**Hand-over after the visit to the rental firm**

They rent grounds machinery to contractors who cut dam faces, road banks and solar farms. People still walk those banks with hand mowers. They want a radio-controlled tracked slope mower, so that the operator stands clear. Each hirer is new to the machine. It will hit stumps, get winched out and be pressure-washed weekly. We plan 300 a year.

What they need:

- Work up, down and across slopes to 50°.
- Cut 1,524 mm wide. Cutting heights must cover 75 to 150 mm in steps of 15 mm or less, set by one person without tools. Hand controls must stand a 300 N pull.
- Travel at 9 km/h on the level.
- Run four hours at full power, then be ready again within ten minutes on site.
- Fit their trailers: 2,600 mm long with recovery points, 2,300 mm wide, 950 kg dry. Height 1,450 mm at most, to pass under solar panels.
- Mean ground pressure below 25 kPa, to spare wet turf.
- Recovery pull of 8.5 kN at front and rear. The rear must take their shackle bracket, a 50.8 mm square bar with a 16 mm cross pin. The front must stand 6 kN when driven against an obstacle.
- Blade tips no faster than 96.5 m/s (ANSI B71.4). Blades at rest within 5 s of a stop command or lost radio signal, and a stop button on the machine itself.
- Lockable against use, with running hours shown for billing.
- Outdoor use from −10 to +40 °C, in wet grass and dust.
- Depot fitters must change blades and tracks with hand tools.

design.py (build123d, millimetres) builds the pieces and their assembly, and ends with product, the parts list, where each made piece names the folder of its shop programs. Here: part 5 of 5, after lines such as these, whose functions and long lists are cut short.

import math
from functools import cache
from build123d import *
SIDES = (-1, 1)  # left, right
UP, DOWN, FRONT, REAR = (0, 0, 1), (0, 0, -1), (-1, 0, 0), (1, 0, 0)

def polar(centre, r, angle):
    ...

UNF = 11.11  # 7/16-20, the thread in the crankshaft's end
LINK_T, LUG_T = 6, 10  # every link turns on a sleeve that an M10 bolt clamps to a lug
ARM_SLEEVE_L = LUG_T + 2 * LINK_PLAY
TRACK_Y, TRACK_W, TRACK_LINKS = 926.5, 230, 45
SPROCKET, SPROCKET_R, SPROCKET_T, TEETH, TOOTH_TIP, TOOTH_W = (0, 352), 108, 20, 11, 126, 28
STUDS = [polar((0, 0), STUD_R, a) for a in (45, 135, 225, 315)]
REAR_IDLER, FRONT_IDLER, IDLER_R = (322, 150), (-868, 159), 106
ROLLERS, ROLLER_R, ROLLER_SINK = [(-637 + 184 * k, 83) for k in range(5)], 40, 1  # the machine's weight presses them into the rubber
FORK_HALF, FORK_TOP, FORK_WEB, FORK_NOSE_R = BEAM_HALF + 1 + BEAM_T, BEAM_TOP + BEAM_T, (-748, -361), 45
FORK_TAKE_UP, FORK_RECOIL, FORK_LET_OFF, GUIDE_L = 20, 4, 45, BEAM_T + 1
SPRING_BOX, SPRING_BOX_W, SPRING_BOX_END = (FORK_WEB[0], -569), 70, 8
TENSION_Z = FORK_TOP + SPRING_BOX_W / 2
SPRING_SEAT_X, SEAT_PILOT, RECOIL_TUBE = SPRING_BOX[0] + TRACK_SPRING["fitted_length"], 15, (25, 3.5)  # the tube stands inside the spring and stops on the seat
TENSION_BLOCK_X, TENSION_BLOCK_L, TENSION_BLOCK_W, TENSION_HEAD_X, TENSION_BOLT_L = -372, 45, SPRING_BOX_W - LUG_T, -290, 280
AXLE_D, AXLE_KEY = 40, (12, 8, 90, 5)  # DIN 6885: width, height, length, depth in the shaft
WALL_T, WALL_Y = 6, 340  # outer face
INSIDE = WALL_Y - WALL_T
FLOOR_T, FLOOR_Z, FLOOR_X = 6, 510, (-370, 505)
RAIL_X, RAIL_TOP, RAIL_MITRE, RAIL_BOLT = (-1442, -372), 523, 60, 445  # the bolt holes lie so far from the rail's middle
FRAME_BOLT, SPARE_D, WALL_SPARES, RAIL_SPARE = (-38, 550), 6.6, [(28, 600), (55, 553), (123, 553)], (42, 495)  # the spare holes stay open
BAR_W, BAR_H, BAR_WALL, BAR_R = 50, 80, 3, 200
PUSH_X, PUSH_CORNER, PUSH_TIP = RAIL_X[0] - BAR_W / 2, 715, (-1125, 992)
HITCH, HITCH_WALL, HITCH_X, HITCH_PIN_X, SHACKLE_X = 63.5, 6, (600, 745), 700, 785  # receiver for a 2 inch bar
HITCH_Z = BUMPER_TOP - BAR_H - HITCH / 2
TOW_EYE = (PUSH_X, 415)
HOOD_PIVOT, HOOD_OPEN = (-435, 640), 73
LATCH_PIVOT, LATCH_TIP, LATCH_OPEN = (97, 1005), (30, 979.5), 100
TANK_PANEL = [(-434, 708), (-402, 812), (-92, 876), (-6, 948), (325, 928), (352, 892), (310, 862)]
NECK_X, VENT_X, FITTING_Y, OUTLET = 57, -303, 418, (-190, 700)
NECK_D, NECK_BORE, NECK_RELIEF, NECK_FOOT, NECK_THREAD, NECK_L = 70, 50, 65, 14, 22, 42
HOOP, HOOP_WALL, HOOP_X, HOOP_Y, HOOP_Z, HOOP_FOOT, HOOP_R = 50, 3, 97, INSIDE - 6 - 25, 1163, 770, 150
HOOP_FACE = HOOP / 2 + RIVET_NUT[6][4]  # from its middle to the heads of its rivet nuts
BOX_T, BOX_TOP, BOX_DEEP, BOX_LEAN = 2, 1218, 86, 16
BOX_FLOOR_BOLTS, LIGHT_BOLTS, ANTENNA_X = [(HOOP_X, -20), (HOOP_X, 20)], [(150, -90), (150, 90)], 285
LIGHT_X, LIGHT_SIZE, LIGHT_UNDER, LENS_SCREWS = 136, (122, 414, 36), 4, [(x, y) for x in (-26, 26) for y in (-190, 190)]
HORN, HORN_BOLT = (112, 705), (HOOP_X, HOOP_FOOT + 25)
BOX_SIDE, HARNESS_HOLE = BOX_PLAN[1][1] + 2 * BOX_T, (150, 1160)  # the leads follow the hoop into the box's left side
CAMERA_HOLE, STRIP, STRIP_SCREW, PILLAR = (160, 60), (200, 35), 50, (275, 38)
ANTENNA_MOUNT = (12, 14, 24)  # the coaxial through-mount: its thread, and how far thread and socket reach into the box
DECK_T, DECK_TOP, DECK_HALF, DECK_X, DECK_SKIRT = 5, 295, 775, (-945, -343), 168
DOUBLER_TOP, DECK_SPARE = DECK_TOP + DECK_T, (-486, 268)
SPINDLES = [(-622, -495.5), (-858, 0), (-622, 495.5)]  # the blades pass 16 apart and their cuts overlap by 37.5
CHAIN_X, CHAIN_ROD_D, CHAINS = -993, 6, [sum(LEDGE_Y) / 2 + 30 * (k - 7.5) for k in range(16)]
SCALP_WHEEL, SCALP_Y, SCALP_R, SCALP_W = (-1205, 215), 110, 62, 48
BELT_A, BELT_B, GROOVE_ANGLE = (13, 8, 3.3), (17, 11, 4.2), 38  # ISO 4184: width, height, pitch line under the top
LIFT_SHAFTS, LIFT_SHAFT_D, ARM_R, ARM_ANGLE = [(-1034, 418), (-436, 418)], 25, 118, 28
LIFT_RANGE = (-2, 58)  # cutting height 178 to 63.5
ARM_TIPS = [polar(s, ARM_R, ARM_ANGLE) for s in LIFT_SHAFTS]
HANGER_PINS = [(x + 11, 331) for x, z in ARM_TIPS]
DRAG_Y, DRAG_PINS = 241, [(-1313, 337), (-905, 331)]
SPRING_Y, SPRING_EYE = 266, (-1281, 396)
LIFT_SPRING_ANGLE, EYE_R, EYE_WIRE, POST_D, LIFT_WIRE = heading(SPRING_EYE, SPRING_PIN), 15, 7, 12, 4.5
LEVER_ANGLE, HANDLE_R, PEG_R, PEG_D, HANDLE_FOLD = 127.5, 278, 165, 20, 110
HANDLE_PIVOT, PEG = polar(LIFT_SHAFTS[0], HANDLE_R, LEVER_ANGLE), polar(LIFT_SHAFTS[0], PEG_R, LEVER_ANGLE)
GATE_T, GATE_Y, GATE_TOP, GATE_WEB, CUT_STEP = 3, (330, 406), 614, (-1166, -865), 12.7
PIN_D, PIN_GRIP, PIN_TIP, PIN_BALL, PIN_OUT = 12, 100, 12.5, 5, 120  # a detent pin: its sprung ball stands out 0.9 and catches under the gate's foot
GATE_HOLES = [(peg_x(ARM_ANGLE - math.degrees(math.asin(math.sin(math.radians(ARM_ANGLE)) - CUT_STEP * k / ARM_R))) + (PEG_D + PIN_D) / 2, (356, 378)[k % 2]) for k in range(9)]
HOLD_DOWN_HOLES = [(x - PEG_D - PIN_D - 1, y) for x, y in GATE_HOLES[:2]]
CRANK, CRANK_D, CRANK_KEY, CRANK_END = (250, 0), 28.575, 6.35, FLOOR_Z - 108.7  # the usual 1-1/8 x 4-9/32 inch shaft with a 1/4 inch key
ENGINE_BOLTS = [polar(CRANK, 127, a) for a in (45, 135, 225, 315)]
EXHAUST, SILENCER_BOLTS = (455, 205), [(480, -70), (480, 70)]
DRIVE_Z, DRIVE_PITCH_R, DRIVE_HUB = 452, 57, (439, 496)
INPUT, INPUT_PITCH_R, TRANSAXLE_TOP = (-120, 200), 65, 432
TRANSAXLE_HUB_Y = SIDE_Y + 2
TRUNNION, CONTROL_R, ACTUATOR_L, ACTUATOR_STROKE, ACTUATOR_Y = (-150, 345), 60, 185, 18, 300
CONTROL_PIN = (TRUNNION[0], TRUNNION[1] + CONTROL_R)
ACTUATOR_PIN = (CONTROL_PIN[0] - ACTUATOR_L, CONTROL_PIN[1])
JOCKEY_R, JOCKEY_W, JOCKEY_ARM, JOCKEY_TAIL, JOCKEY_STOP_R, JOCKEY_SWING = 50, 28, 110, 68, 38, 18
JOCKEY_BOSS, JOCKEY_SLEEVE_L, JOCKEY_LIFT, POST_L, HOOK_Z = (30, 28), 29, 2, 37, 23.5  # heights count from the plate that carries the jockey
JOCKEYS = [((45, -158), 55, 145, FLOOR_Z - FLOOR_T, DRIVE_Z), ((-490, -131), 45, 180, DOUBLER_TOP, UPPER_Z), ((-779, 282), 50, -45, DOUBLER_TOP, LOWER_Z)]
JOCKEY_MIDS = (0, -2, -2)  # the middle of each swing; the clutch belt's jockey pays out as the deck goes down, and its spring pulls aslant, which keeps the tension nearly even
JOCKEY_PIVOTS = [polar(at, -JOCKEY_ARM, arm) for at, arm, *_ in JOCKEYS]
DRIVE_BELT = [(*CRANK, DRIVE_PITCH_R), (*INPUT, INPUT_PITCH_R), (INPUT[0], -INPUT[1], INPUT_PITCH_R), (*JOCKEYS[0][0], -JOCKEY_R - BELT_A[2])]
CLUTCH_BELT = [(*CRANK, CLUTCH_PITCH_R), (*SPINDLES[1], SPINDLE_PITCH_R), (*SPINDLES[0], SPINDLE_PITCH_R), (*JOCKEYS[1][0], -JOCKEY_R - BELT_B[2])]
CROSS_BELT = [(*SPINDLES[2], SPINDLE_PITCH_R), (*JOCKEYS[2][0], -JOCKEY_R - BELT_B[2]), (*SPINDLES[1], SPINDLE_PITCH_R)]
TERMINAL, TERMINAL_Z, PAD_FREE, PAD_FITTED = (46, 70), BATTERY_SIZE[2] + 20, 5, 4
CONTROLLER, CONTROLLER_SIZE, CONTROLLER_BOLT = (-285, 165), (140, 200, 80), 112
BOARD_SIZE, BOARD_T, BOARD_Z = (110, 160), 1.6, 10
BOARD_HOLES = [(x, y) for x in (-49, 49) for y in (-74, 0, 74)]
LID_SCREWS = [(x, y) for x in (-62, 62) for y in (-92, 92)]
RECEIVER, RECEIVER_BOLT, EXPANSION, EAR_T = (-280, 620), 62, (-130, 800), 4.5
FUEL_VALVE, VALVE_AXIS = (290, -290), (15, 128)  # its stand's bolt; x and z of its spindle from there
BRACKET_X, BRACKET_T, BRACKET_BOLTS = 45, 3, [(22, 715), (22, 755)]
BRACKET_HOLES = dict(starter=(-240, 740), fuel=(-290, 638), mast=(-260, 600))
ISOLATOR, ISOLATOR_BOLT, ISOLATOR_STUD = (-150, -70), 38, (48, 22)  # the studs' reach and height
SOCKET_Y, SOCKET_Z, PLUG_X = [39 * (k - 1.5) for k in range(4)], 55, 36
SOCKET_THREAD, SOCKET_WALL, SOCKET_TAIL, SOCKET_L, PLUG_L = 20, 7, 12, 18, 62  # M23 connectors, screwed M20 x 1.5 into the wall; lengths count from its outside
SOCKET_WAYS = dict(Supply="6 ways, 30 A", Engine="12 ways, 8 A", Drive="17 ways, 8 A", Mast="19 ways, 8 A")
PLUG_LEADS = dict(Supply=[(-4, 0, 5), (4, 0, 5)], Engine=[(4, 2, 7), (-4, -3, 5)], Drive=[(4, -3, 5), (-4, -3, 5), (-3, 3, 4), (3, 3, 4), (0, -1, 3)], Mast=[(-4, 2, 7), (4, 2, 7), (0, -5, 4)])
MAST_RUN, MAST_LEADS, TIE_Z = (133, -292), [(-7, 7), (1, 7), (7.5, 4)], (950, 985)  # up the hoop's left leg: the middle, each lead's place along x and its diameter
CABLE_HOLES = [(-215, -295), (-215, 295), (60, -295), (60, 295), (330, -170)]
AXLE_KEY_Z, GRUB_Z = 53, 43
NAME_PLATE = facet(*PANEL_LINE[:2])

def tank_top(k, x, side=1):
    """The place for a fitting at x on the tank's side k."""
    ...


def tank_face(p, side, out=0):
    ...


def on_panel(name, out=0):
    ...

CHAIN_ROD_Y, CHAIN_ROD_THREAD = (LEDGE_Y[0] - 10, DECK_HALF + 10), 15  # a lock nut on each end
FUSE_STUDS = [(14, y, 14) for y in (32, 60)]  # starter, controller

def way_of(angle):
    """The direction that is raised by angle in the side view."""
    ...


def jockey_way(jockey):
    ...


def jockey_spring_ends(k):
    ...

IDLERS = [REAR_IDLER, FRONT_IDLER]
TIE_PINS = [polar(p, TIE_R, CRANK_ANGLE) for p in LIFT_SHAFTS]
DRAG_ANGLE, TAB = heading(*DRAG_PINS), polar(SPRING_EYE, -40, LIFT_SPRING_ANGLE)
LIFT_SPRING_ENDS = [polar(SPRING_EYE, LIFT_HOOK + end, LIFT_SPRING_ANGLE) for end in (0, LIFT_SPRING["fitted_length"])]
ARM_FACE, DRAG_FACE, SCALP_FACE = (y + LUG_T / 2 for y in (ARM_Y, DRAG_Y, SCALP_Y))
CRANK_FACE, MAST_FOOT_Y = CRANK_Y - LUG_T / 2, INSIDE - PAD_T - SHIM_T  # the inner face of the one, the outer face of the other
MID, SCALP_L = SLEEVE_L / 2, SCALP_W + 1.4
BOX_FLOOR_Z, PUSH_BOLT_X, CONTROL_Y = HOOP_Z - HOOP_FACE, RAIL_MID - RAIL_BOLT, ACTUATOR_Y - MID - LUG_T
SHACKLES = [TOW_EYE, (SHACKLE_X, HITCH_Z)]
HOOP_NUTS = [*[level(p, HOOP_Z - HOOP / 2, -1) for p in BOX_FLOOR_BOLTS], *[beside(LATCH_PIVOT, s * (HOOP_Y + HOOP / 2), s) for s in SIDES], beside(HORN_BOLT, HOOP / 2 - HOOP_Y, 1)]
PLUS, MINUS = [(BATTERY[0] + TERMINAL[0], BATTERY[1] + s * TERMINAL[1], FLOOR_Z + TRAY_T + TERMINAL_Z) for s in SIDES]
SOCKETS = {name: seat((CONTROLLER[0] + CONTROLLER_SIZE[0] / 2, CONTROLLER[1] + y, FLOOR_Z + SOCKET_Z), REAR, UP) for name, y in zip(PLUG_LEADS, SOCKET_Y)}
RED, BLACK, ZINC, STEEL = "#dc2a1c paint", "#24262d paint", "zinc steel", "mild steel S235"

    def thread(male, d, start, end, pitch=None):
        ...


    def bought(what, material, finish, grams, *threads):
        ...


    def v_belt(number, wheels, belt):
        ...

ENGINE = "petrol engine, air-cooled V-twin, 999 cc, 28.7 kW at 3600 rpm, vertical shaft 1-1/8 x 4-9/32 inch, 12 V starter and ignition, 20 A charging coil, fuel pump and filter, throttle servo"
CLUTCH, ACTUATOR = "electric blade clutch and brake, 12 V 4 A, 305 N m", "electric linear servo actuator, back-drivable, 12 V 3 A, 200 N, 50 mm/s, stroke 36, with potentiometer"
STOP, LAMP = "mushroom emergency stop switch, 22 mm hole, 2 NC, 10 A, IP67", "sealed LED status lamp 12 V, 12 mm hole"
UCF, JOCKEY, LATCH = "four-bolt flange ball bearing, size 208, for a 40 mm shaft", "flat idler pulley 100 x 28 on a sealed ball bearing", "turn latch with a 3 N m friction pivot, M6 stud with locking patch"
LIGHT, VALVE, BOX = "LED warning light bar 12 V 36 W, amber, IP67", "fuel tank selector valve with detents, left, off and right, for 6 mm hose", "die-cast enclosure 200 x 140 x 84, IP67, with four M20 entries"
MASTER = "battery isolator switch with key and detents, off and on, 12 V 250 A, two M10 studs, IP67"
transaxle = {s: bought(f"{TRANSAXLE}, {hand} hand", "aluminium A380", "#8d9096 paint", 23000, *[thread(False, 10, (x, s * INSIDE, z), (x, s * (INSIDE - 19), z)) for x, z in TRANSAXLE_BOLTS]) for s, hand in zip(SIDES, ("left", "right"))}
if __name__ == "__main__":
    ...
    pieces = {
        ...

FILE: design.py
        **{f"{name} socket": bought(f"keyed M23 bulkhead socket, {ways}, IP67, M20 x 1.5 with O-ring, with tails to the board's plug", "brass, nickel-plated", "nickel", 62,
                                    thread(True, SOCKET_THREAD, (0, 0, 0), (0, 0, -SOCKET_TAIL), 1.5), thread(True, 23, (0, 0, 6), (0, 0, SOCKET_L), 1)) for name, ways in SOCKET_WAYS.items()},
        **{f"{name} plug": bought(f"keyed M23 cable plug, {ways}, IP67, with coupling nut and gland", "zinc", "nickel", 105, thread(False, 23, (0, 0, 10), (0, 0, SOCKET_L), 1)) for name, ways in SOCKET_WAYS.items()},
        "Isolator": bought(MASTER, "PA6-GF30", "black plastic", 210),
        "Isolator key": bought(MASTER, "PA6", "red plastic", 12),
        "Cable tie": {**bought("cable tie 4.8 x 300, UV-stabilised nylon, 220 N", "PA6", "black plastic", 1.6), "flexible": True},
        "Battery pad": bought("self-adhesive sponge rubber strip 40 x 5", "rubber EPDM", "black rubber", 20),
        "Fuse block": bought("battery terminal fuse block with cover, fuses 200 A and 30 A", "PA6", "red plastic", 110),
        "Terminal strip": bought("sealed terminal block, 12 ways, 15 A, IP67", "PA6", "grey plastic", 45),
        "Scalp wheel": bought("anti-scalp deck wheel 124 x 48, bore 16", "HDPE", "black plastic", 385),
        "Grip": bought("rubber hand grip 25 x 125", "rubber", "black rubber", 45),
        "Track": {**bought(f"rubber track {TRACK_W} x 72 x {TRACK_LINKS} with steel links and cords", "rubber", "black rubber", 55000), "flexible": True},
        "Drive belt": v_belt("A64", DRIVE_BELT, BELT_A),
        "Clutch belt": v_belt("B135", CLUTCH_BELT, BELT_B),
        "Cross belt": v_belt("B63", CROSS_BELT, BELT_B),
        "Axle bearing": bought(UCF, "cast iron", BLACK, 1620),
        "Axle bearing ring": bought(UCF, "bearing steel 100Cr6", "bright steel", 279, thread(False, 8, (-AXLE_D / 2, 0, GRUB_Z), (-25.9, 0, GRUB_Z))),
        "Jockey pulley": bought(JOCKEY, "steel", BLACK, 420),
        "Jockey hub": bought(JOCKEY, "bearing steel 100Cr6", "bright steel", 90),
        "Latch mount": bought(LATCH, "stainless steel 304", "bright steel", 11, thread(True, 6, (0, 0, 0), (0, 0, -12))),
        "Latch lever": bought(LATCH, "PA6-GF30", "black plastic", 11),
        "Fuel cap": bought("fuel cap, thread 70 x 3, with gasket and two-way relief valve", "PA6", "black plastic", 110, thread(False, NECK_D, (0, 0, 0), (0, 0, -22), 3)),
        "Vent valve": bought("weld-on rollover vent valve for a 24 mm hole", "HDPE", "black plastic", 35),
        "Fuel outlet": bought("weld-on fuel outlet for a 16 mm hole, with suction hose and weighted strainer", "HDPE", "black plastic", 6),
        "Fuel valve": bought(VALVE, "brass", "brass", 240),
        "Fuel valve lever": bought(VALVE, "PA6", "red plastic", 12),

        "Engine": bought(ENGINE, "aluminium A380", "#1c1d21 paint", 59000, *[thread(False, 10, (x - CRANK[0], y, 0), (x - CRANK[0], y, 25)) for x, y in ENGINE_BOLTS]),
        "Crankshaft": bought(ENGINE, "alloy steel 42CrMo4", "bright steel", 1000, thread(False, UNF, (0, 0, CRANK_END - FLOOR_Z), (0, 0, CRANK_END - FLOOR_Z + 35))),
        "Fan guard": bought(ENGINE, "PP", "black plastic", 400),
        "Air cleaner": bought(ENGINE, "PP", "#1c1d21 plastic", 2400),
        **{name: bought(ENGINE, "stainless steel 304", "bright steel", grams) for name, grams in (("Hose clamp", 30), ("Inlet clamp", 32), ("Canister latch", 20))},
        "Oil tank": bought(ENGINE, "aluminium A380", "aluminium", 2100),
        "Oil cap": bought(ENGINE, "PA6", "black plastic", 100),
        "Silencer": bought("silencer for a 999 cc V-twin, aluminised steel", "steel", "#3a3a3c paint", 6000, *[thread(False, 8, (0, y, 0), (0, y, -18)) for x, y in SILENCER_BOLTS]),
        "Clutch rotor": bought(CLUTCH, "steel", ZINC, 4200),
        "Clutch coil": bought(CLUTCH, "steel", BLACK, 1800),
        "Left transaxle": transaxle[-1],
        "Right transaxle": transaxle[1],
        "Expansion tank": bought("oil expansion tank 0.4 L for a hydrostatic transaxle", "HDPE", "white plastic", 120),
        "Actuator": bought(ACTUATOR, "aluminium 6061-T6", "aluminium", 650),
        "Actuator rod": bought(ACTUATOR, "stainless steel 304", "bright steel", 120),
        "Battery": bought("sealed lead-acid battery 12 V 32 Ah, group U1", "PP", "black plastic", 10000, thread(False, 6, (TERMINAL[0], -TERMINAL[1], TERMINAL_Z - 12), (TERMINAL[0], -TERMINAL[1], TERMINAL_Z))),
        "Enclosure": bought(BOX, "aluminium A380", "aluminium", 880, *[thread(False, 3, (*p, 2), (*p, BOARD_Z)) for p in BOARD_HOLES],
                            *[thread(False, SOCKET_THREAD, (CONTROLLER_SIZE[0] / 2 - SOCKET_WALL, y, SOCKET_Z), (CONTROLLER_SIZE[0] / 2, y, SOCKET_Z), 1.5) for y in SOCKET_Y],
                            *[thread(False, 4, (*p, CONTROLLER_SIZE[2] - 14), (*p, CONTROLLER_SIZE[2])) for p in LID_SCREWS]),
        "Enclosure lid": bought("lid with gasket for a 200 x 140 enclosure", "aluminium A380", "aluminium", 250),
        # The transmitter and the camera's monitor stay with the operator
        "Receiver": bought("radio receiver 900 MHz, 12 V 0.2 A, CAN output, safety contact that opens on stop or loss of signal, IP67, "
                           "sold as a set with its paired hand-held transmitter (joystick, stop, start, blade, throttle, light and horn controls, tilt cut-out)", "PC", "black plastic", 350),
        "Antenna": bought("whip antenna 900 MHz on an M12 x 1 coaxial through-mount with SMA socket and gasket, IP67", "TPU", "black plastic", 25, thread(True, ANTENNA_MOUNT[0], (0, 0, 0), (0, 0, -ANTENNA_MOUNT[1]), 1)),
        "Antenna nut": bought("thin panel nut M12 x 1", "brass, nickel-plated", "nickel", 1.7, thread(False, 12, (0, 0, 0), (0, 0, -2.5), 1)),
        "Camera": bought("wireless camera 12 V 3 W with its bracket, IP68, sold as a set with its 5.8 GHz portable monitor", "aluminium A380", BLACK, 380),
        "Horn": bought("disc horn 12 V 3 A", "steel", BLACK, 260),
        "Light base": bought(LIGHT, "aluminium 6063-T6", BLACK, 700, *[thread(False, 6, (x - LIGHT_X, y, 0), (x - LIGHT_X, y, 11)) for x, y in LIGHT_BOLTS]),
        "Light lens": bought(LIGHT, "PC", "#f0a070 plastic", 450, *[thread(False, 5, (*p, LIGHT_UNDER), (*p, LIGHT_UNDER + 14)) for p in LENS_SCREWS]),
        "Lens screw": bought(LIGHT, "stainless steel 304", "bright steel", 2.6, thread(True, 5, (0, 0, 0), (0, 0, -12))),
        "Stop button body": bought(STOP, "PA6", "black plastic", 14, thread(True, 22, (0, 0, -0.5), (0, 0, -13), 1.5)),
        "Stop button head": bought(STOP, "PA6", "red plastic", 14),
        "Stop button contacts": bought(STOP, "PA6", "grey plastic", 32, thread(False, 22, (0, 0, -BOX_T), (0, 0, -13), 1.5)),
        "Run switch": bought("sealed snap-in rocker switch 12 V 16 A, 2-pole", "PA6", "black plastic", 15.5),
        "Hour meter": bought("hour meter 12 V, LCD, cut-out 37 x 24", "ABS", "grey plastic", 28),
        "Lamp": bought(LAMP, "brass, nickel-plated", "nickel", 12.5, thread(True, 12, (0, 0, 0), (0, 0, -22), 1)),
        "Lamp nut": bought(LAMP, "brass, nickel-plated", "nickel", 1.7, thread(False, 12, (0, 0, 0), (0, 0, -2.5), 1)),
    }
    pieces["Tension block"]["threads"] = [thread(False, 16, (0, 0, 0), (TENSION_BLOCK_L, 0, 0))]
    pieces["Spring seat"]["threads"] = [thread(False, 16, (0, 0, -10), (0, 0, SEAT_PILOT))]
    pieces["Neck"]["threads"] = [thread(True, NECK_D, (0, 0, NECK_THREAD), (0, 0, NECK_L - 2), 3)]
    pieces["Chain rod"]["threads"] = [thread(True, CHAIN_ROD_D, (0, 0, z), (0, 0, z + CHAIN_ROD_THREAD)) for z in (0, CHAIN_ROD_Y[1] - CHAIN_ROD_Y[0] - CHAIN_ROD_THREAD)]
    for s, hand in zip(SIDES, ("Left", "Right")):
        unit = transaxle[s]["bought"]
        pieces[f"{hand} transaxle hub"] = bought(unit, "steel C45", "bright steel", 2600, *[thread(False, 12, (*p, TRANSAXLE_HUB_Y - WALL_Y - 14), (*p, TRANSAXLE_HUB_Y - WALL_Y)) for p in STUDS])
        pieces[f"{hand} transaxle input"] = bought(unit, "steel", ZINC, 1100)
        pieces[f"{hand} control arm"] = bought(unit, "steel", ZINC, 300, thread(False, 10, (CONTROL_R, 0, 0), (CONTROL_R, 0, LUG_T)))

    # ============================================================ Bodies, joints and joins
    def of(names, *numbers):
        """The copies with these numbers of each of these pieces."""
        return [f"{name}-{k}" for name in names.split(", ") for k in numbers or (1,)]

    def first(names, count):
        return of(names, *range(1, count + 1))

    def group(names, k, count=1):
        """The k-th run of count copies, from 0."""
        return of(names, *range(k * count + 1, (k + 1) * count + 1))

    bodies, joints, stops, loops, couples, drives, springs, joins = {"frame": ["Engine plate-1"]}, [], [], [], [], [], [], []

    def joint(name, on, at, axis, copies, span=None, kind="hinge", **more):
        bodies[name] = copies
        joints.append({"name": name, "type": kind, "on": on, "moves": name, "at": list(at), "axis": list(axis), **({"range": list(span)} if span else {}), **more})

    def pin(name, on, p, y, copies, span=None, **more):
        joint(name, on, (p[0], y, p[1]), (0, 1, 0), copies, span, **more)

    def loop(a, b, p, y):
        loops.append({"between": [a, b], "at": [p[0], y, p[1]], "axis": [0, 1, 0]})

    def stop(name, at, a, b):
        stops.append({"joint": name, "at": at, "between": [a, b]})

    def join(how, a, others):
        joins.extend([a, b, how] for b in others)

    def belt(follows, drive, a, b, band, **more):
        couples.append({"follows": follows, "drive": drive, "between": [a, b], "belt": band, **more})

    joint("crankshaft", "frame", (*CRANK, FLOOR_Z), DOWN, of("Crankshaft, Crank key, Drive pulley, Clutch rotor, Clutch washer, Clutch bolt"))
    drives.append({"joint": "crankshaft", "by": of("Engine, Crankshaft"), "rated": 76, "peak": 80, "speed": 21600})

    # The deck hangs on four links from two cross shafts, and two drag rods pull it along.
    drag_y, link_y, tie_y = DRAG_FACE + MID, ARM_FACE + ARM_SLEEVE_L / 2, CRANK_FACE - MID

    pin("lift", "frame", LIFT_SHAFTS[0], 0, of("Lift shaft, Lift arm, Lift lever, Peg boss, Lever peg, Peg set screw") + first("Lift boss, Lift crank, Spring pin, Handle sleeve, Handle bolt", 2)
        + of("Tie sleeve, Tie bolt", 1, 3), LIFT_RANGE, after={"handle": -HANDLE_FOLD, "drop pin": PIN_OUT, "hold-down pin": PIN_OUT}, holds_by=of("Lever peg, Drop pin"))
    pin("rear lift shaft", "frame", LIFT_SHAFTS[1], 0, of("Lift shaft", 2) + of("Lift arm", 2, 3) + of("Lift boss, Lift crank", 3, 4) + of("Tie sleeve, Tie bolt", 2, 4))
    pin("handle", "lift", HANDLE_PIVOT, ARM_FACE + MID, of("Handle tang, Handle, Grip"), (-HANDLE_FOLD, 0), holds_by="hand")
    joint("drop pin", "frame", (*GATE_HOLES[0], GATE_TOP), UP, of("Drop pin"), (0, PIN_OUT), "slide", loose=True)
    joint("hold-down pin", "frame", (*HOLD_DOWN_HOLES[0], GATE_TOP), UP, of("Hold-down pin"), (0, PIN_OUT), "slide", loose=True)
    for at in LIFT_RANGE:
        stop("lift", at, "Lever peg-1", "Gate cheek-1")
    for at in (-HANDLE_FOLD, 0):
        stop("handle", at, "Handle tang-1", "Handle sleeve-2")
    for k, (s, hand) in enumerate(zip(SIDES, ("left", "right"))):
        pin(f"{hand} drag rod", "frame", DRAG_PINS[0], s * drag_y, group("Drag rod", k) + group("Drag eye", k, 2))
    pin("deck", "left drag rod", DRAG_PINS[1], -drag_y,
        of("Deck, Doubler, Nose wall, Clutch belt, Cross belt") + first("Ledge, Rear hanger, Scalp lug, Scalp sleeve, Scalp bolt, Chain rod, Belt cover", 2) + first("Chain", 2 * len(CHAINS))
        + first("Front hanger, Cover nut, Wing screw, Chain rod nut, Hanger sleeve, Hanger cheek, Hanger bolt", 4) + first("Spindle housing", 3) + first("Housing bolt, Housing nut", 12) + first("Spindle outer ring", 6)
        + of("Jockey sleeve, Jockey bolt, Jockey nut", 3, 4, 5, 6) + of("Spring anchor", 2, 3) + of("Drag sleeve, Drag bolt", 2, 4) + of("Clutch jockey spring") + of("Jockey spring", 2))
    loop("right drag rod", "deck", DRAG_PINS[1], drag_y)

    for k, (s, hand) in enumerate(zip(SIDES, ("left", "right"))):
        y, unit, track_copy, sprocket_copy = s * TRACK_Y, hand.title(), f"Track-{k + 1}", f"Sprocket-{k + 1}"
        pin(f"{hand} sprocket", "frame", SPROCKET, y, of(f"{unit} transaxle hub") + group("Sprocket, Hub, Axle shaft, Axle key, Coupling, Axle bearing ring, Bearing set screw", k)
            + group("Sprocket bolt, Coupling bolt", k, 4))
        drives.append({"joint": f"{hand} sprocket", "by": of(f"{unit} transaxle, {unit} transaxle hub"), "rated": 610, "peak": 1000, "speed": 1300, "brake": True})
        joint(f"{hand} fork", "frame", (FRONT_IDLER[0], y, FORK_TOP), REAR, group("Fork, Spring box, Spring box end, Recoil tube, Fork axle", k) + group("Idler inner ring, Idler circlip", 2 * k + 1, 2)
              + group("Wheel washer, Wheel bolt", 7 * k + 6, 2), (-FORK_TAKE_UP, FORK_RECOIL), "slide")
        stop(f"{hand} fork", -FORK_TAKE_UP, f"Fork-{k + 1}", f"Guide sleeve-{4 * k + 1}")
        stop(f"{hand} fork", FORK_RECOIL, *group("Recoil tube, Spring seat", k))
        springs.append({"copy": f"Track spring-{k + 1}", "from": [f"{hand} fork", [SPRING_BOX[0], y, TENSION_Z]], "to": ["frame", [SPRING_SEAT_X, y, TENSION_Z]]})
        wheels = [(f"{hand} roller {n + 1}", f"Roller-{5 * k + n + 1}") for n in range(5)] + [(f"{hand} rear idler", f"Idler-{2 * k + 1}"), (f"{hand} front idler", f"Idler-{2 * k + 2}")]
        for n, ((name, wheel), p) in enumerate(zip(wheels, ROLLERS + IDLERS)):
            rings = group("Wheel outer ring", 5 * k + n, 2) if p in ROLLERS else group("Idler outer ring", 2 * k + n - 5, 2)
            pin(name, f"{hand} fork" if p == FRONT_IDLER else "frame", p, y, [wheel, *rings])
            belt(name, f"{hand} sprocket", wheel, sprocket_copy, track_copy)
            join("press", wheel, rings)

        joint(f"{hand} pump", "frame", (INPUT[0], s * INPUT[1], DRIVE_Z), DOWN, of(f"{unit} transaxle input"))
        belt(f"{hand} pump", "crankshaft", f"{unit} transaxle input-1", "Drive pulley-1", "Drive belt-1")
        # Without current the actuator lets go, and the transaxle's own spring centres the pump
        pin(f"{hand} control arm", "frame", TRUNNION, s * CONTROL_Y, of(f"{unit} control arm") + group("Control sleeve, Control bolt", k))
        pin(f"{hand} actuator", "frame", ACTUATOR_PIN, s * ACTUATOR_Y, group("Actuator", k))
        joint(f"{hand} speed", f"{hand} actuator", (ACTUATOR_PIN[0] + 100, s * ACTUATOR_Y, ACTUATOR_PIN[1]), REAR, group("Actuator rod", k), (-ACTUATOR_STROKE, ACTUATOR_STROKE), "slide")
        loop(f"{hand} speed", f"{hand} control arm", CONTROL_PIN, s * ACTUATOR_Y)
        drives.append({"joint": f"{hand} speed", "by": group("Actuator, Actuator rod", k), "rated": 200, "peak": 300, "speed": 50})
        for at in (-ACTUATOR_STROKE, ACTUATOR_STROKE):
            stop(f"{hand} speed", at, *group("Actuator rod, Actuator", k))

        pin(f"{hand} tie bar", "lift", TIE_PINS[0], s * tie_y, group("Tie bar", k))
        loop(f"{hand} tie bar", "rear lift shaft", TIE_PINS[1], s * tie_y)
        for n, (end, shaft) in enumerate((("front", "lift"), ("rear", "rear lift shaft"))):
            pin(f"{hand} {end} link", "deck", HANGER_PINS[n], s * link_y, group("Hanger link, Arm sleeve, Arm bolt, Arm nut", 2 * k + n))
            loop(f"{hand} {end} link", shaft, ARM_TIPS[n], s * link_y)
        springs.append({"copy": f"Lift spring-{k + 1}", **{key: [body, [x, s * SPRING_Y, z]] for key, body, (x, z) in zip(("from", "to"), ("frame", "lift"), LIFT_SPRING_ENDS)}})
        pin(f"{hand} scalp wheel", "deck", SCALP_WHEEL, s * (SCALP_FACE + SCALP_L / 2), group("Scalp wheel", k))
        pin(f"{hand} latch", "frame", LATCH_PIVOT, s * INSIDE, group("Latch lever", k), (0, LATCH_OPEN), holds_by=group("Latch lever, Latch mount", k))

    for k, name in enumerate(("front shackle", "rear shackle")):
        pin(name, "frame", SHACKLES[k], 0, group("Shackle, Shackle pin", k), slack=True)
    pin("fuel valve", "frame", (FUEL_VALVE[0] + VALVE_AXIS[0], FLOOR_Z + VALVE_AXIS[1]), FUEL_VALVE[1], of("Fuel valve lever"), holds_by=of("Fuel valve lever, Fuel valve"))
    joint("isolator", "frame", (*ISOLATOR, FLOOR_Z), UP, of("Isolator key"), (0, 90), holds_by=of("Isolator key, Isolator"))
    pin("hood", "frame", HOOD_PIVOT, 0, of("Hood") + first("Hood lug", 2), (-HOOD_OPEN, 0), after={"left latch": LATCH_OPEN, "right latch": LATCH_OPEN})
    stop("hood", 0, "Hood-1", "Wall-1")
    stop("hood", -HOOD_OPEN, "Hood-1", "Front panel-1")

    for k, name in enumerate(("left", "centre", "right")):
        joint(f"{name} blade", "deck", (*SPINDLES[k], DOUBLER_TOP), DOWN, of(f"{name.title()} pulley") + group("Spindle inner ring", k, 2)
              + group("Spindle shaft, Spindle spacer, Spindle key, Pulley washer, Pulley bolt, Blade, Blade washer, Blade bolt", k))
        join("press", f"Spindle housing-{k + 1}", group("Spindle outer ring", k, 2))
    belt("centre blade", "crankshaft", "Centre pulley-1", "Clutch rotor-1", "Clutch belt-1")
    belt("left blade", "crankshaft", "Left pulley-1", "Clutch rotor-1", "Clutch belt-1")
    belt("right blade", "centre blade", "Right pulley-1", "Centre pulley-1", "Cross belt-1")

    JOCKEY_SPRING_COPIES = ["Jockey spring-1", "Clutch jockey spring-1", "Jockey spring-2"]
    JOCKEY_PARTS = [("drive", "frame", "Short post-1", "crankshaft", "Drive pulley-1"), ("clutch", "deck", "Tall post-1", "crankshaft", "Clutch rotor-1"), ("cross", "deck", "Short post-2", "centre blade", "Centre pulley-1")]
    for k, ((name, on, post, drive, driver), j) in enumerate(zip(JOCKEY_PARTS, JOCKEYS)):
        arm, swing = f"{name} jockey arm", [JOCKEY_MIDS[k] + u * JOCKEY_SWING for u in SIDES]
        joint(arm, on, (*JOCKEY_PIVOTS[k], j[3] + jockey_way(j) * JOCKEY_SLEEVE_L / 2), UP, [post] + group("Jockey arm, Jockey boss, Spring post, Jockey hub, Jockey pulley bolt", k), swing)
        joint(f"{name} jockey", arm, (*j[0], j[4]), DOWN, group("Jockey pulley", k))
        belt(f"{name} jockey", drive, f"Jockey pulley-{k + 1}", driver, f"{name.title()} belt-1", crossed=True)
        springs.append({"copy": JOCKEY_SPRING_COPIES[k], **{key: [body, list(p)] for key, body, p in zip(("from", "to"), (arm, on), jockey_spring_ends(k))}})
        for at in swing:
            stop(arm, at, f"Jockey arm-{k + 1}", f"Jockey sleeve-{2 * k + 2}")
        join("weld", f"Jockey arm-{k + 1}", [post] + group("Jockey boss, Spring post", k))

    join("weld", "Engine plate-1", first("Wall", 2) + of("Clutch stop, Battery tray, Spring anchor"))
    join("weld", "Trough-1", first("Forward rail, Drag lug, Drag stay", 2) + of("Front panel, Gate"))
    join("weld", "Forward rail-2", of("Gate cheek, Gate foot"))
    join("weld", "Gate-1", of("Gate cheek"))
    join("weld", "Push bar-1", first("Bar cap", 2) + first("Push lug", 4) + of("Tow lug, Push doubler"))
    join("weld", "Bumper-1", of("Bar cap", 3, 4) + first("Cheek", 2) + of("Bumper plate, Hitch tube"))
    join("weld", "Hoop-1", first("Mast foot", 2) + of("Control box"))
    join("weld", "Control box-1", of("Box pillar"))
    join("weld", "Hood-1", first("Hood lug", 2))
    join("weld", "Deck-1", of("Doubler, Nose wall") + first("Ledge, Rear hanger, Scalp lug", 2) + first("Front hanger, Cover nut", 4))
    join("weld", "Doubler-1", of("Spring anchor", 2, 3) + first("Scalp lug", 2))
    join("weld", "Lift lever-1", of("Lift boss", 2) + of("Peg boss"))
    join("weld", "Handle tang-1", of("Handle"))
    join("press", "Handle-1", of("Grip"))
    for k in range(2):
        inner, *between, outer = group("Chain", k, len(CHAINS))
        join("linked", f"Chain rod-{k + 1}", between)
        joins += [[end, f"Chain rod-{k + 1}", "rests"] for end in (inner, outer)]  # threaded on the rod like the others, and kept there by the ledge's slots
    join("snap", "Engine plate-1", first("Grommet", len(CABLE_HOLES)))
    join("snap", "Cable bracket-1", first("Bracket grommet", len(BRACKET_HOLES)))
    join("glue", "Battery strap-1", of("Battery pad"))
    join("tie", "Hoop-1", first("Cable tie", len(TIE_Z)))
    join("crimp", "Hoop-1", first("Hoop nut", len(HOOP_NUTS)))
    join("snap", "Box floor-1", of("Box grommet"))
    join("snap", "Control box-1", of("Run switch, Hour meter") + of("Box grommet", 2))
    joins += [[f"Lift arm-{arm}", f"Lift boss-{boss}", "weld"] for arm, boss in ((1, 1), (2, 3), (3, 4))]
    for k, tank in enumerate(of("Left tank, Right tank")):
        n = k + 1
        join("weld", f"Wall-{n}", group("Side rail, Forward rail, Gusset, Mast pad", k) + group("Wall post", k, 2) + of("Front panel"))
        join("weld", f"Forward rail-{n}", group("Lift pad", k, 2) + group("Rail sleeve", k))
        join("weld", f"Drag lug-{n}", group("Spring tab, Drag stay", k))
        join("weld", f"Carrier-{n}", first("Cross tube", 2) + group("Carrier ledge", k))
        join("weld", f"Beam-{n}", group("Beam doubler, Bulkhead, Rear bulkhead", k))
        join("crimp", f"Cross tube-{n}", group("Skid nut", k, 2))
        for end, plate in enumerate(group("Front brace plate, Rear brace plate", k)):
            join("weld", f"Brace-{2 * k + end + 1}", [plate, f"Cross tube-{end + 1}"])
        join("weld", f"Rear brace plate-{n}", group("Brace cap", k))
        join("weld", f"Tension foot-{n}", group("Beam, Tension block", k))
        join("weld", f"Spring box-{n}", group("Fork, Spring box end", k))
        join("weld", f"Spring box end-{n}", group("Fork, Recoil tube", k))
        join("weld", f"Axle shaft-{n}", group("Hub", k))
        join("press", f"Axle shaft-{n}", group("Coupling", k))
        join("weld", f"Cheek-{n}", of("Silencer tray") + group("Bumper nut", k, 2))
        join("weld", f"Lift shaft-{n}", group("Lift boss, Lift crank", k, 2))
        join("weld", f"Lift crank-{n}", group("Spring pin", k))
        join("weld", f"Drag rod-{n}", group("Drag eye", k, 2))
        join("weld", tank, group("Neck, Vent valve, Fuel outlet", k))
        join("press", tank, group("Tank insert", k, 4) + group("Panel insert", k, 5))

    # ============================================================ Order of assembly
    def put(copies, way=UP, travel=150):
        return [{"put": copies, "from": [round(v, 4) for v in way], "travel": travel}]

    def lead(copies, *path):
        return [{"put": copies, "path": [list(move) for move in path]}]

    def lay(copies):
        # belts and tracks are closed loops, levered over their wheels with the tensioner let off
        return [{"put": copies, "in_place": "wound"}]

    def start(copies):
        return [{"put": copies}]

    def aside(name, *steps):
        return [{"group": name, "steps": sum(steps, [])}]

    def each_side(steps):
        """The steps for the left side, then the right: steps(k, out, back) with the ways outward and inward."""
        return [step for k, s in enumerate(SIDES) for step in steps(k, (0, s, 0), (0, -s, 0))]

    def times(way, length):
        return [v * length for v in way]

    def normal(place):
        return tuple(Plane(place).z_dir)

    LEFT, RIGHT, SPRING_WAY = (0, -1, 0), (0, 1, 0), way_of(LIFT_SPRING_ANGLE)
    PANEL_OUT, PLATE_OUT = normal(on_panel("stop")), normal(NAME_PLATE.location)

    def stack(names, k, way, count=1, travel=80):
        """One piece after the other, all from the same way."""
        return [step for name in names.split(", ") for step in put(group(name, k, count), way, travel)]

    def wheel_steps(k, n):
        """Wheel n of side k, with its axle, bearings and circlips."""
        m, kind, at = (7 * k + n, "Wheel", 5 * k + n) if n < 5 else (7 * k + n, "Idler", 2 * k + n - 5)
        wheel, bar = (group("Roller", at), group("Wheel axle", at)) if n < 5 else (group("Idler", at), group(("Idler axle", "Fork axle")[n - 5], k))
        ends = [put(group(f"{kind} inner ring, {kind} outer ring", 2 * at + u), way, 40) + put(group(f"{kind} circlip", 2 * at + u), way, 40) for u, way in enumerate((LEFT, RIGHT))]
        return aside(f"wheel {m + 1}", start(wheel), put(bar, RIGHT), *ends) + put([f"@wheel {m + 1}"], DOWN, 300) \
            + [step for u, way in enumerate((LEFT, RIGHT)) for step in stack("Wheel washer, Wheel bolt", 2 * m + u, way, travel=40)]

    def spindle_steps(k, pulley):
        rings = [of("Spindle inner ring, Spindle outer ring", 2 * k + n) for n in (1, 2)]
        return aside(f"spindle {k + 1}", start(group("Spindle housing", k)), put(rings[0], DOWN), put(group("Spindle spacer", k)), put(rings[1]), put(group("Spindle shaft", k), DOWN, 220),
                     put(group("Spindle key", k), REAR, 30)) + put([f"@spindle {k + 1}"], UP, 200) + stack("Housing bolt", k, UP, 4) + stack("Housing nut", k, DOWN, 4, 150) \
            + put(of(pulley)) + stack("Pulley washer, Pulley bolt", k, UP) + stack("Blade, Blade washer, Blade bolt", k, DOWN)

    def jockey_steps(k, post, way):
        return aside(f"jockey {k + 1}", start(group("Jockey arm", k)), put([post] + group("Jockey boss, Spring post", k), way)) + put([f"@jockey {k + 1}"], way, 300) + stack("Jockey sleeve, Jockey bolt", k, way, 2, 300) \
            + stack("Jockey nut", k, times(way, -1), 2, 150) + put([JOCKEY_SPRING_COPIES[k]], way, 300) + put(group("Jockey pulley, Jockey hub", k), way, 250) + stack("Jockey pulley bolt", k, way, travel=250)

    def transaxle_steps(k, out, back):
        hand = ("Left", "Right")[k]
        return put(of(f"{hand} transaxle, {hand} transaxle hub, {hand} transaxle input, {hand} control arm"), DOWN, 260) + stack("Transaxle bolt", k, out, 4) \
            + put(group("Actuator, Actuator rod", k), DOWN, 200) + stack("Actuator sleeve, Actuator bolt", k, back, travel=45) + stack("Control sleeve, Control bolt", k, out)

    def tank_steps(k, out, back):
        s, tank = SIDES[k], of("Left tank, Right tank")[k]
        face, neck = normal(tank_face(TANK_PANEL[0], s)), normal(tank_top(5, NECK_X, s))
        return aside(f"tank {k + 1}", start([tank]), stack("Tank insert", k, back, 4), stack("Fuel outlet", k, back), stack("Panel insert", k, face, 5), stack("Tank panel", k, face), stack("Panel screw", k, face, 5),
                     stack("Neck, Fuel cap", k, neck), stack("Vent valve", k, normal(tank_top(3, VENT_X, s)))) + put([f"@tank {k + 1}"], (0, s, 0.06), 300) + stack("Tank bolt", k, back, 4, 40)

    def axle_steps(k, out, back):
        """The bearing is left loose on the shaft until the undercarriage is on."""
        return aside(f"axle {k + 1}", start(group("Axle shaft", k)), stack("Hub", k, out), put(group("Axle bearing, Axle bearing ring", k), back, 560), stack("Axle key", k, REAR), stack("Coupling", k, back, travel=130)) \
            + put([f"@axle {k + 1}"], out, 100) + stack("Coupling bolt", k, out, 4, 150)

    def sprocket_steps(k, out, back):
        return stack("Axle bearing bolt", k, back, 4, 60) + stack("Bearing set screw", k, FRONT, travel=40) + stack("Sprocket", k, out) + stack("Sprocket bolt", k, out, 4)

    def beam_steps(k, out, back):
        bolt_first = [f"Tension bolt-{k + 1}"]
        return aside(f"beam {k + 1}", start(group("Beam", k)), stack("Tension foot, Tension block", k, UP), stack("Beam doubler, Bulkhead", k, DOWN, travel=150), stack("Rear bulkhead", k, UP, travel=150)) \
            + lead([f"@beam {k + 1}"], (0, 0, -5), times(out, 200)) + stack("Carrier bolt", k, back, 4, 60) + aside(f"box end {k + 1}", start(group("Spring box end", k)), stack("Recoil tube", k, REAR)) \
            + aside(f"fork {k + 1}", start(group("Fork", k)), put([f"@box end {k + 1}"]), stack("Spring box, Track spring, Spring seat", k, REAR, travel=220)) \
            + put([f"@fork {k + 1}"], UP, 200) + stack("Guide sleeve, Guide washer, Guide bolt", k, UP, 4) + stack("Guide nut", k, DOWN, 4, 150) + put(group("Tension nut", k, 2), UP) + put(bolt_first, REAR, 320) \
            + [step for n in range(7) for step in wheel_steps(k, n)]

    def lift_shaft_steps(k, arms, more):
        return aside(f"lift shaft {k + 1}", start(group("Lift shaft", k)), *[put(of("Lift crank", 2 * k + u + 1), way, 200) + put(of("Lift boss", 2 * k + u + 1), way) + put([arms[u]], way)
                                                                          + stack("Arm sleeve, Arm bolt", 2 * u + k, times(way, -1), travel=40) for u, way in enumerate((LEFT, RIGHT))], *more)

    def drag_rod_steps(k, out, back):
        """Onto the deck, before the spindles stand in the driver's way."""
        return aside(f"drag rod {k + 1}", start(group("Drag rod", k)), put(of("Drag eye", 2 * k + 1), way_of(DRAG_ANGLE + 180)), put(of("Drag eye", 2 * k + 2), way_of(DRAG_ANGLE))) \
            + put([f"@drag rod {k + 1}"], UP) + stack("Drag sleeve, Drag bolt", 2 * k + 1, back)

    order = [
        # The frame is welded.
        *start(of("Engine plate")), *put(of("Battery tray")), *put(of("Clutch stop, Spring anchor"), DOWN),
        *each_side(lambda k, out, back: stack("Wall, Side rail, Forward rail, Rail sleeve, Gusset", k, out, travel=200) + stack("Wall post", k, back, 2) + stack("Mast pad", k, back) + stack("Lift pad", k, DOWN, 2)),
        *put(of("Trough")), *put(first("Drag lug", 2), DOWN), *put(first("Drag stay", 2), DOWN), *each_side(lambda k, out, back: stack("Spring tab", k, out)),
        *put(of("Front panel"), UP, 500), *put(of("Gate foot")), *put(of("Gate")), *put(of("Gate cheek")),
        *put(of("Name plate"), PLATE_OUT), *put(first("Name plate screw", 4), PLATE_OUT), *put(first("Name plate nut", 4), times(PLATE_OUT, -1), 30),
        *each_side(lambda k, out, back: stack("Earth washer, Earth bolt", k, out) + stack("Earth nut", k, back)),
        # Lift shafts
        *put(first("Lift bearing", 4), DOWN),
        *lift_shaft_steps(0, of("Lift arm, Lift lever"), [put(of("Spring pin, Peg boss"), RIGHT, 60), put(of("Spring pin", 2), LEFT, 60)]), *lift_shaft_steps(1, of("Lift arm", 2, 3), []),
        *aside("lift", start(["@lift shaft 1"]), put(first("Tie bar", 2), REAR), put(["@lift shaft 2"], DOWN), each_side(lambda k, out, back: stack("Tie sleeve, Tie bolt", k, back, 2))),
        *put(["@lift"], DOWN, 350), *put(group("Lift bearing", 1, 4), DOWN), *put(first("Lift bearing bolt", 8), DOWN), *put(of("Lever peg"), RIGHT), *put(of("Peg set screw"), FRONT, 40),
        *each_side(lambda k, out, back: stack("Eye bolt nut", k + 2, way_of(LIFT_SPRING_ANGLE - 90)) + stack("Eye bolt", k, SPRING_WAY) + stack("Eye bolt nut", k, times(SPRING_WAY, -1), travel=45) + stack("Lift spring", k, DOWN, travel=200)),
        *aside("handle", start(of("Handle tang")), put(of("Handle"), REAR), put(of("Grip"), REAR)), *put(["@handle"], RIGHT), *stack("Handle sleeve, Handle bolt", 0, RIGHT, 2), *put(of("Drop pin, Hold-down pin")),
        # Engine and transaxles
        *jockey_steps(0, "Short post-1", DOWN), *each_side(transaxle_steps), *put(of("Silencer"), DOWN, 250), *put(first("Silencer bolt", 2)),
        *put(first("Grommet", len(CABLE_HOLES))), *put(of("Fuel valve, Fuel valve lever")), *put(of("Valve bolt"), UP, 30),
        *put(of("Engine, Crankshaft, Fan guard, Air cleaner, Hose clamp, Inlet clamp, Canister latch, Oil tank, Oil cap"), UP, 650), *put(first("Engine bolt", 4), DOWN, 250), *put(of("Crank key"), DOWN, 250), *put(of("Drive pulley"), DOWN, 250), *lay(of("Drive belt")),
        *put(of("Clutch rotor, Clutch coil"), DOWN, 200), *stack("Clutch washer, Clutch bolt, Clutch sleeve, Clutch stop bolt", 0, DOWN, travel=200),
        # The deck is built up and hung on its links.
        *aside("deck", start(of("Deck")), put(of("Doubler")), put(of("Nose wall") + first("Cover nut", 4), DOWN), put(first("Ledge, Rear hanger, Scalp lug", 2) + first("Front hanger", 4) + of("Spring anchor", 2, 3)),
               each_side(lambda k, out, back: stack("Scalp sleeve, Scalp wheel, Scalp bolt", k, out) + stack("Chain", k, DOWN, len(CHAINS), 220) + stack("Chain rod", k, out, travel=540)
                         + stack("Chain rod nut", 2 * k, back, travel=20) + stack("Chain rod nut", 2 * k + 1, out)),
               each_side(drag_rod_steps), jockey_steps(1, "Tall post-1", UP), jockey_steps(2, "Short post-2", UP), *[spindle_steps(k, f"{name} pulley") for k, name in enumerate(("Left", "Centre", "Right"))], lay(of("Cross belt"))),
        *put(["@deck"], DOWN, 400), *lay(of("Clutch belt")),
        *each_side(lambda k, out, back: stack("Drag sleeve, Drag bolt", 2 * k, out) + stack("Hanger link, Hanger sleeve, Hanger cheek, Hanger bolt, Arm nut", k, out, 2)
                   + stack("Belt cover", k, out, travel=400) + stack("Wing screw", k, UP, 2, 40)),
        # Axles, undercarriage and tracks
        *each_side(axle_steps),
        *aside("undercarriage", start(of("Carrier")), put(first("Cross tube", 2), RIGHT), put(of("Carrier", 2), RIGHT), put(first("Brace", 4)),
               each_side(lambda k, out, back: put(group("Front brace plate, Rear brace plate", k), back) + stack("Brace cap, Carrier ledge", k, out))),
        *put(["@undercarriage"], DOWN, 500), *each_side(lambda k, out, back: stack("Brace shim", k, UP, 2, 100) + stack("Brace washer, Brace bolt", k, out, 4)),
        *put(first("Skid nut", 4), DOWN), *put(of("Skid plate"), DOWN), *put(first("Skid bolt", 4), DOWN),
        *each_side(beam_steps), *each_side(sprocket_steps), *lay(first("Track", 2)),
        # Electrics and mast
        *aside("strap", start(of("Battery strap")), put(of("Battery pad"), DOWN, 200)), *put(of("Battery"), UP, 500), *put(["@strap"], UP, 500), *put(first("Strap bolt", 2), UP, 500),
        *stack("Fuse block, Terminal bolt", 0, UP, travel=400), *aside("bracket", start(of("Cable bracket")), put(first("Bracket grommet", len(BRACKET_HOLES)), REAR)),
        *lead(["@bracket"], (0, 20, 0), (0, 0, 500)), *put(first("Bracket bolt", 2), RIGHT, 30),
        *aside("controller", start(of("Enclosure")), put(of("Controller board")), put(first("Board screw", 6)), put([f"{name} socket-1" for name in SOCKETS], REAR), put(of("Enclosure lid")), put(first("Lid screw", 4))),
        *put(["@controller"], UP, 500), *put(first("Enclosure bolt", 2), UP, 500), *put([f"{name} plug-1" for name in SOCKETS], REAR, 30),
        *put(of("Isolator, Isolator key"), UP, 500), *put(first("Isolator bolt", 2), UP, 500), *put(of("Receiver"), UP, 400), *put(first("Receiver bolt", 2), LEFT, 40),
        *each_side(lambda k, out, back: stack("Expansion tank", k, UP, travel=300) + stack("Expansion bolt", k, back, travel=40)),
        *aside("box floor", start(of("Box floor")), put(of("Box grommet, Terminal strip")), put(first("Strip screw", 2)), put(first("Strip nut", 2), DOWN)),
        *aside("mast", start(of("Hoop")), put(first("Mast foot", 2), FRONT), put(of("Control box")), put(of("Box pillar"), DOWN), put(of("Box grommet", 2), LEFT),
               *[put([copy], normal(place), 40) for copy, place in zip(first("Hoop nut", len(HOOP_NUTS)), HOOP_NUTS)], put(of("Light base, Light lens") + first("Lens screw", 4)), put(first("Light bolt", 2), DOWN),
               put(of("Stop button body, Stop button head, Run switch, Hour meter") + first("Lamp", 2), PANEL_OUT), put(of("Stop button contacts") + first("Lamp nut", 2), times(PANEL_OUT, -1), 30),
               put(of("Antenna")), put(of("Antenna nut"), DOWN), put(["@box floor"], DOWN), put(of("Pillar bolt, Camera"), DOWN), put(first("Box bolt", 2), DOWN, 25), stack("Horn, Horn bolt", 0, RIGHT)),
        *put(["@mast"], UP, 700), *each_side(lambda k, out, back: stack("Mast shim", k, FRONT, travel=90) + stack("Mast bolt", k, back, 4, 30)), {"put": first("Cable tie", 2), "in_place": "tied"},
        # Tanks, hood, bumper, guard and push bar
        *each_side(tank_steps),
        *aside("hood", start(of("Hood")), put(first("Hood lug", 2), (1, 0, -1))), *put(["@hood"], (-1, 0, 1), 700),
        *each_side(lambda k, out, back: [step for copy in group("Hood sleeve, Hood bolt", k) for step in lead([copy], times(back, ACTUATOR_Y), (0, 0, -196), (-1200, 0, 0))]
                   + [{**lead(group("Latch mount, Latch lever", k), times(out, 14), (0, 0, 300))[0], "turn": {"at": [LATCH_PIVOT[0], 0, LATCH_PIVOT[1]], "axis": [0, 1, 0], "angle": LATCH_OPEN}}]),
        *aside("bumper", start(of("Bumper")), put(of("Bumper plate")), put(of("Hitch tube"), DOWN), put(first("Cheek", 2), FRONT),
               each_side(lambda k, out, back: stack("Bumper nut", k, back, 2)), put(of("Silencer tray"), DOWN), put(of("Bar cap", 3, 4), FRONT)),
        *lead(["@bumper"], (0, 0, -42), (600, 0, 0)), *put(first("Cheek shim", 2), DOWN), *each_side(lambda k, out, back: stack("Bumper washer, Bumper bolt", k, out, 2)),
        *put(of("Guard"), UP, 700), *put(first("Guard bolt", 4), UP, 30),
        *put(of("Shackle mount"), REAR), *put(of("Hitch bolt"), LEFT), *put(of("Hitch nut"), RIGHT),
        *aside("push bar", start(of("Push bar")), put(first("Bar cap", 2), REAR), put(of("Push doubler"), FRONT), put(first("Push lug", 2)), put(of("Push lug", 3, 4) + of("Tow lug"), DOWN)),
        *put(["@push bar"], FRONT, 400), *each_side(lambda k, out, back: stack("Push shim", k, out, travel=120)), *put(first("Push bar bolt", 2)), *put(first("Push bar nut", 2), DOWN, 30), *put(first("Shackle", 2), DOWN), *put(first("Shackle pin", 2), LEFT),
    ]

    # ============================================================ Harness and hoses
    def run(d, finish, *corners, end="frame"):
        """A cable along these corners, rounded to 3.5 diameters; its last point is on the body end."""
        points, through = [Vector(c) for c in corners], []
        for k, b in enumerate(points):
            u = (b - points[k - 1]).normalized() if k else None
            v = (points[k + 1] - b).normalized() if k < len(points) - 1 else None
            back = 3.5 * d * math.tan(math.radians(u.get_angle(v)) / 2) if u and v else 0
            for at, way in ((u and b - u * back, u), (v and b + v * back, v)):
                if way:
                    through.append(["frame", [round(c, 1) for c in at], [round(c, 3) for c in way]])
        through[-1][0] = end
        return {"d": d, "finish": finish, "through": through}

    def from_plug(name, n, finish, out, *corners, end="frame"):
        """Lead n of a plug: so far straight out of its gland, and on along the corners."""
        dy, dz, d = PLUG_LEADS[name][n]
        mouth = SOCKETS[name].position + Vector(PLUG_L, dy, dz)
        return run(d, finish, mouth, mouth + Vector(out, 0, 0), *corners, end=end)

    def tail(name, dy, finish):
        """From the board's plug to the back of a socket."""
        back, x = SOCKETS[name].position + Vector(-SOCKET_TAIL, dy, 0), CONTROLLER[0] + PLUG_X
        return run(5, finish, (x, back.Y, FLOOR_Z + BOARD_Z + BOARD_T), (x, back.Y, back.Z), back)

    def through_bracket(hole, dy=0):
        return [(BRACKET_X + s * 35, BRACKET_HOLES[hole][0] + dy, BRACKET_HOLES[hole][1]) for s in SIDES]

    def up_the_mast(n):
        shift, (y, z) = MAST_LEADS[n][0], BRACKET_HOLES["mast"]
        way = [(-20, y, z - shift), (MAST_RUN[0], y, z - shift), (MAST_RUN[0], y, 810), (*MAST_RUN, 900), (*MAST_RUN, 1075), *[(HARNESS_HOLE[0], at, HARNESS_HOLE[1]) for at in (-207, -110)]]
        return [(x + shift, y, z) for x, y, z in way]

    def panel_lead(way, name, depth):
        y, back = STRIP[1] - 36 + 8 * way, on_panel(name, -depth - 18).position
        return run(3, "black rubber", (STRIP[0], y, STRIP_TOP), (STRIP[0], y, back.Z + 1), tuple(back), tuple(on_panel(name, -depth).position))

    SLEEVING, HOSE, STRIP_TOP = "black plastic", "black rubber", BOX_FLOOR_Z + 16
    LOAD_STUD, BATTERY_STUD = [(ISOLATOR[0], ISOLATOR[1] + s * ISOLATOR_STUD[0], FLOOR_Z + ISOLATOR_STUD[1]) for s in SIDES]
    STARTER_FUSE, CONTROLLER_FUSE = [tuple(Vector(PLUS) + Vector(stud)) for stud in FUSE_STUDS]

    # Supply: battery 12 V 32 Ah, charged at 20 A by the engine through the starter lead. Its minus goes only to the isolator, so nothing draws current once the key is off.
    #   From the isolator, one lead goes to the frame at the left earth bolt and one to the controller; the engine is earthed at the right bolt.
    #   Fuse block on the plus terminal: 200 A for the starter (150 A, 25 mm2), 30 A for the controller (J1, two 4 mm2 leads on 50 A contacts).
    #   On the board, F1 (25 A) feeds everything, and F2 (7.5 A) the horn and the mast. U1 gives 5 V for the gates, U2 5 V 1 A for the throttle servo, U3 3.3 V for the logic.
    #   J2: engine harness with ignition and fuel solenoid 1 A on their own MOSFET, starter solenoid 3 A, throttle servo and oil pressure switch; blade clutch 4 A on its own lead.
    #   J3: each speed actuator, 3 A, on its own H-bridge, with its potentiometer; both parking brakes, 1.5 A each, released by one MOSFET; horn 3 A.
    #   J4: one lead for stop button, run switch, hour meter and two lamps, one for light bar 3 A and camera, one for the receiver's CAN bus and safety contact. The inclinometer is on the board.
    #   Stop, first channel: the receiver's contact, the button's first contact and the run switch lie in series with the coil of K1 (30 A), which feeds starter solenoid, ignition, clutch, actuators and brakes.
    #   Second channel: the button's second contact turns off the MOSFETs of relay, ignition, starter, clutch and brakes. The controller reads both channels and K1's output, and won't start if they differ.
    #   Either channel stops the engine and the blades and sets the brakes; so does a reset, by the watchdog or otherwise. Without current the pumps spring to neutral.
    # The harness is built beforehand and screws onto four keyed sockets on the controller. At its other end each lead has a keyed plug or a crimped lug, and each hose a barb with a spring clip;
    # these are not drawn, and a multi-core lead is drawn as one
    cables = [
        run(10, "red rubber", STARTER_FUSE, (-130, *STARTER_FUSE[1:]), *through_bracket("starter"), (235, -240, 740), (235, -240, 660), (235, -201, 660)),
        run(10, HOSE, (MINUS[0] + 8, MINUS[1], 686), (-195, MINUS[1], 686), (ISOLATOR[0], 30, 610), (ISOLATOR[0], 30, BATTERY_STUD[2]), BATTERY_STUD),
        run(10, HOSE, LOAD_STUD, (ISOLATOR[0], -165, LOAD_STUD[2]), (FRAME_BOLT[0], -220, FRAME_BOLT[1]), (FRAME_BOLT[0], -318, FRAME_BOLT[1])),
        run(10, HOSE, (FRAME_BOLT[0], 318, FRAME_BOLT[1]), (FRAME_BOLT[0], 275, FRAME_BOLT[1]), (120, 200, 600), (*polar(CRANK, 128, 120), 600)),
        *[tail(name, s * 5, "red rubber" if name == "Supply" and s < 0 else SLEEVING) for name in SOCKETS for s in SIDES],
        from_plug("Supply", 0, "red rubber", 30, (-172, 60, CONTROLLER_FUSE[2]), (-172, *CONTROLLER_FUSE[1:]), CONTROLLER_FUSE),
        from_plug("Supply", 1, HOSE, 60, (-85, LOAD_STUD[1] + 6, LOAD_STUD[2]), (LOAD_STUD[0] + 5, LOAD_STUD[1] + 6, LOAD_STUD[2])),
        from_plug("Engine", 0, SLEEVING, 186, (33, 0, 640), (122, 0, 640)),
        from_plug("Engine", 1, SLEEVING, 156, (60, -170, 545), (*CABLE_HOLES[4], 545), (*CABLE_HOLES[4], 425), (281.5, -67, 425)),
        from_plug("Drive", 0, SLEEVING, 30, (-123, 295, 535), (*CABLE_HOLES[1], 535), (*CABLE_HOLES[1], 470), (-300, ACTUATOR_Y, 470), (-300, ACTUATOR_Y, 424), end="right actuator"),
        from_plug("Drive", 1, SLEEVING, 45, (-108, 140, 525), (-207, 45, 525), (-207, -255, 545), (*CABLE_HOLES[0], 545), (*CABLE_HOLES[0], 470), (-300, -ACTUATOR_Y, 470), (-300, -ACTUATOR_Y, 424), end="left actuator"),
        *[from_plug("Drive", 2 + k, SLEEVING, 90, (60, s * 250, 551), (60, s * 287, 551), (60, s * 287, 460), (105, s * 250, 400), (105, s * 160, 400), (56, s * 160, 400)) for k, s in enumerate(SIDES)],
        from_plug("Drive", 4, SLEEVING, 70, (-40, -190, 620), *through_bracket("starter", 9), (HORN[0], -231, HORN[1]), (HORN[0], HOOP_FACE - HOOP_Y + 2, HORN[1])),
        from_plug("Mast", 2, SLEEVING, 22, (-160, 270, 620), (-177, 316, 620), (RECEIVER[0] + 50, 316, RECEIVER[1] + 1)),
        *[from_plug("Mast", n, SLEEVING, 85 + 8 * n, *up_the_mast(n), (STRIP[0], STRIP[1] + 20 + 8 * n, 1195), (STRIP[0], STRIP[1] + 20 + 8 * n, STRIP_TOP)) for n in range(2)],
        run(4, SLEEVING, (RECEIVER[0], 316, RECEIVER[1] + 38), (RECEIVER[0], 316, 690), (-230, 230, 640), (-52, 220, 600), *up_the_mast(2), (215, -60, 1165), (ANTENNA_X, 0, 1165),
            (ANTENNA_X, 0, BOX_TOP - ANTENNA_MOUNT[2])),  # coaxial
        *[panel_lead(k, name, depth) for k, (name, depth) in enumerate((("stop", 47), ("left_lamp", 24), ("meter", 28), ("run", 26), ("right_lamp", 24)))],
        run(4, SLEEVING, (STRIP[0], STRIP[1] + 8, STRIP_TOP), (STRIP[0], STRIP[1] + 8, 1180), (LIGHT_X + 14, 0, 1190), (LIGHT_X + 14, 0, BOX_TOP)),
        run(4, SLEEVING, (STRIP[0], STRIP[1] + 36, STRIP_TOP), (STRIP[0], STRIP[1] + 36, 1175), (*CAMERA_HOLE, 1175), (*CAMERA_HOLE, 1090), (160, 0, 1054), (HOOP_X + 30, 0, 1054)),
        # Fuel is drawn from the bottom of either tank through the selector valve to the engine; each transaxle has its expansion tank.
        *[run(10, HOSE, (OUTLET[0], s * 360, OUTLET[1]), (OUTLET[0], s * 420, OUTLET[1]), (-295, s * 520, 600), (-295, s * 520, 442)) for s in SIDES],
        run(10, HOSE, (OUTLET[0], -312, OUTLET[1]), (OUTLET[0], -258, OUTLET[1]), (OUTLET[0], -258, 610), (-90, -262, 610), *through_bracket("fuel"), (274, -290, 638)),
        run(10, HOSE, (OUTLET[0], 312, OUTLET[1]), (OUTLET[0], 255, OUTLET[1]), (-20, 200, 660), (20, -200, 570), (200, -290, 560), (305, -290, 560), (305, -290, 610)),
        run(10, HOSE, (305, -290, 666), (305, -290, 780), (305, -165, 780)),
        *[run(12, HOSE, (EXPANSION[0], s * 304, 640), (EXPANSION[0], s * 304, 585), (60, s * 301, 585), (60, s * 301, 405)) for s in SIDES],
    ]

    product = {
        "name": "Radio-controlled tracked slope mower, 1524 mm cut",
        "yearly": 300,
        "pieces": pieces,
        "bodies": bodies,
        "joins": joins,
        "joints": joints,
        "stops": stops,
        "loops": loops,
        "couples": couples,
        "springs": springs,
        "drives": drives,
        "cables": cables,
        "order": order,
        "rolls": {"along": list(FRONT), "wheels": [["left rear idler", "Idler-1"], ["right rear idler", "Idler-3"]]},
        "show": [{"move": {"handle": -HANDLE_FOLD, "drop pin": PIN_OUT, "hold-down pin": PIN_OUT}, "seconds": 0.6},
                 {"move": {"lift": LIFT_RANGE[1]}, "seconds": 0.8},
                 {"light": True, "move": {"crankshaft": 360, "left speed": 12, "right speed": 12}, "seconds": 0.4},
                 {"move": {"crankshaft": 2160, "left sprocket": -540, "right sprocket": -540, "roll": 1018}, "seconds": 2.2, "steady": True},
                 {"move": {"crankshaft": 2520, "left speed": -12, "right speed": -12, "lift": 0}, "seconds": 0.7},
                 {"move": {"crankshaft": 3600, "left sprocket": -270, "right sprocket": -270, "roll": 509, "handle": 0, "drop pin": 0, "hold-down pin": 0}, "seconds": 1.3, "steady": True}],
        "spec": {"size": [2169, 2083, 1304], "grams": 862000, "volts": 12,
                 "flows": [{"of": "petrol", "bar": 0.1, "in": list((tank_top(5, NECK_X) * Pos(0, 0, NECK_FOOT)).position), "out": [OUTLET[0], WALL_Y - 20, OUTLET[1]], "bore": 5}],
                 "loads": [{"on": "Shackle mount-1", "newtons": 8500, "way": list(REAR), "at": [SHACKLE_X, 0, HITCH_Z]},  # winched by its own weight
                           {"on": "Tow lug-1", "newtons": 8500, "way": list(FRONT), "at": [TOW_EYE[0], 0, TOW_EYE[1]]},
                           {"on": "Push bar-1", "newtons": 6000, "way": list(REAR), "at": [PUSH_X - BAR_W / 2, 0, RAIL_TOP - BAR_H / 2]},  # as much as the tracks grip
                           {"on": "Deck-1", "newtons": 1000, "way": list(RIGHT), "at": [SPINDLES[0][0], -DECK_HALF, DECK_TOP - 20]},  # its own weight, across 50 degrees
                           {"joint": "left sprocket", "newton_metres": 1000}, {"joint": "handle", "newtons": 300}]},
    }
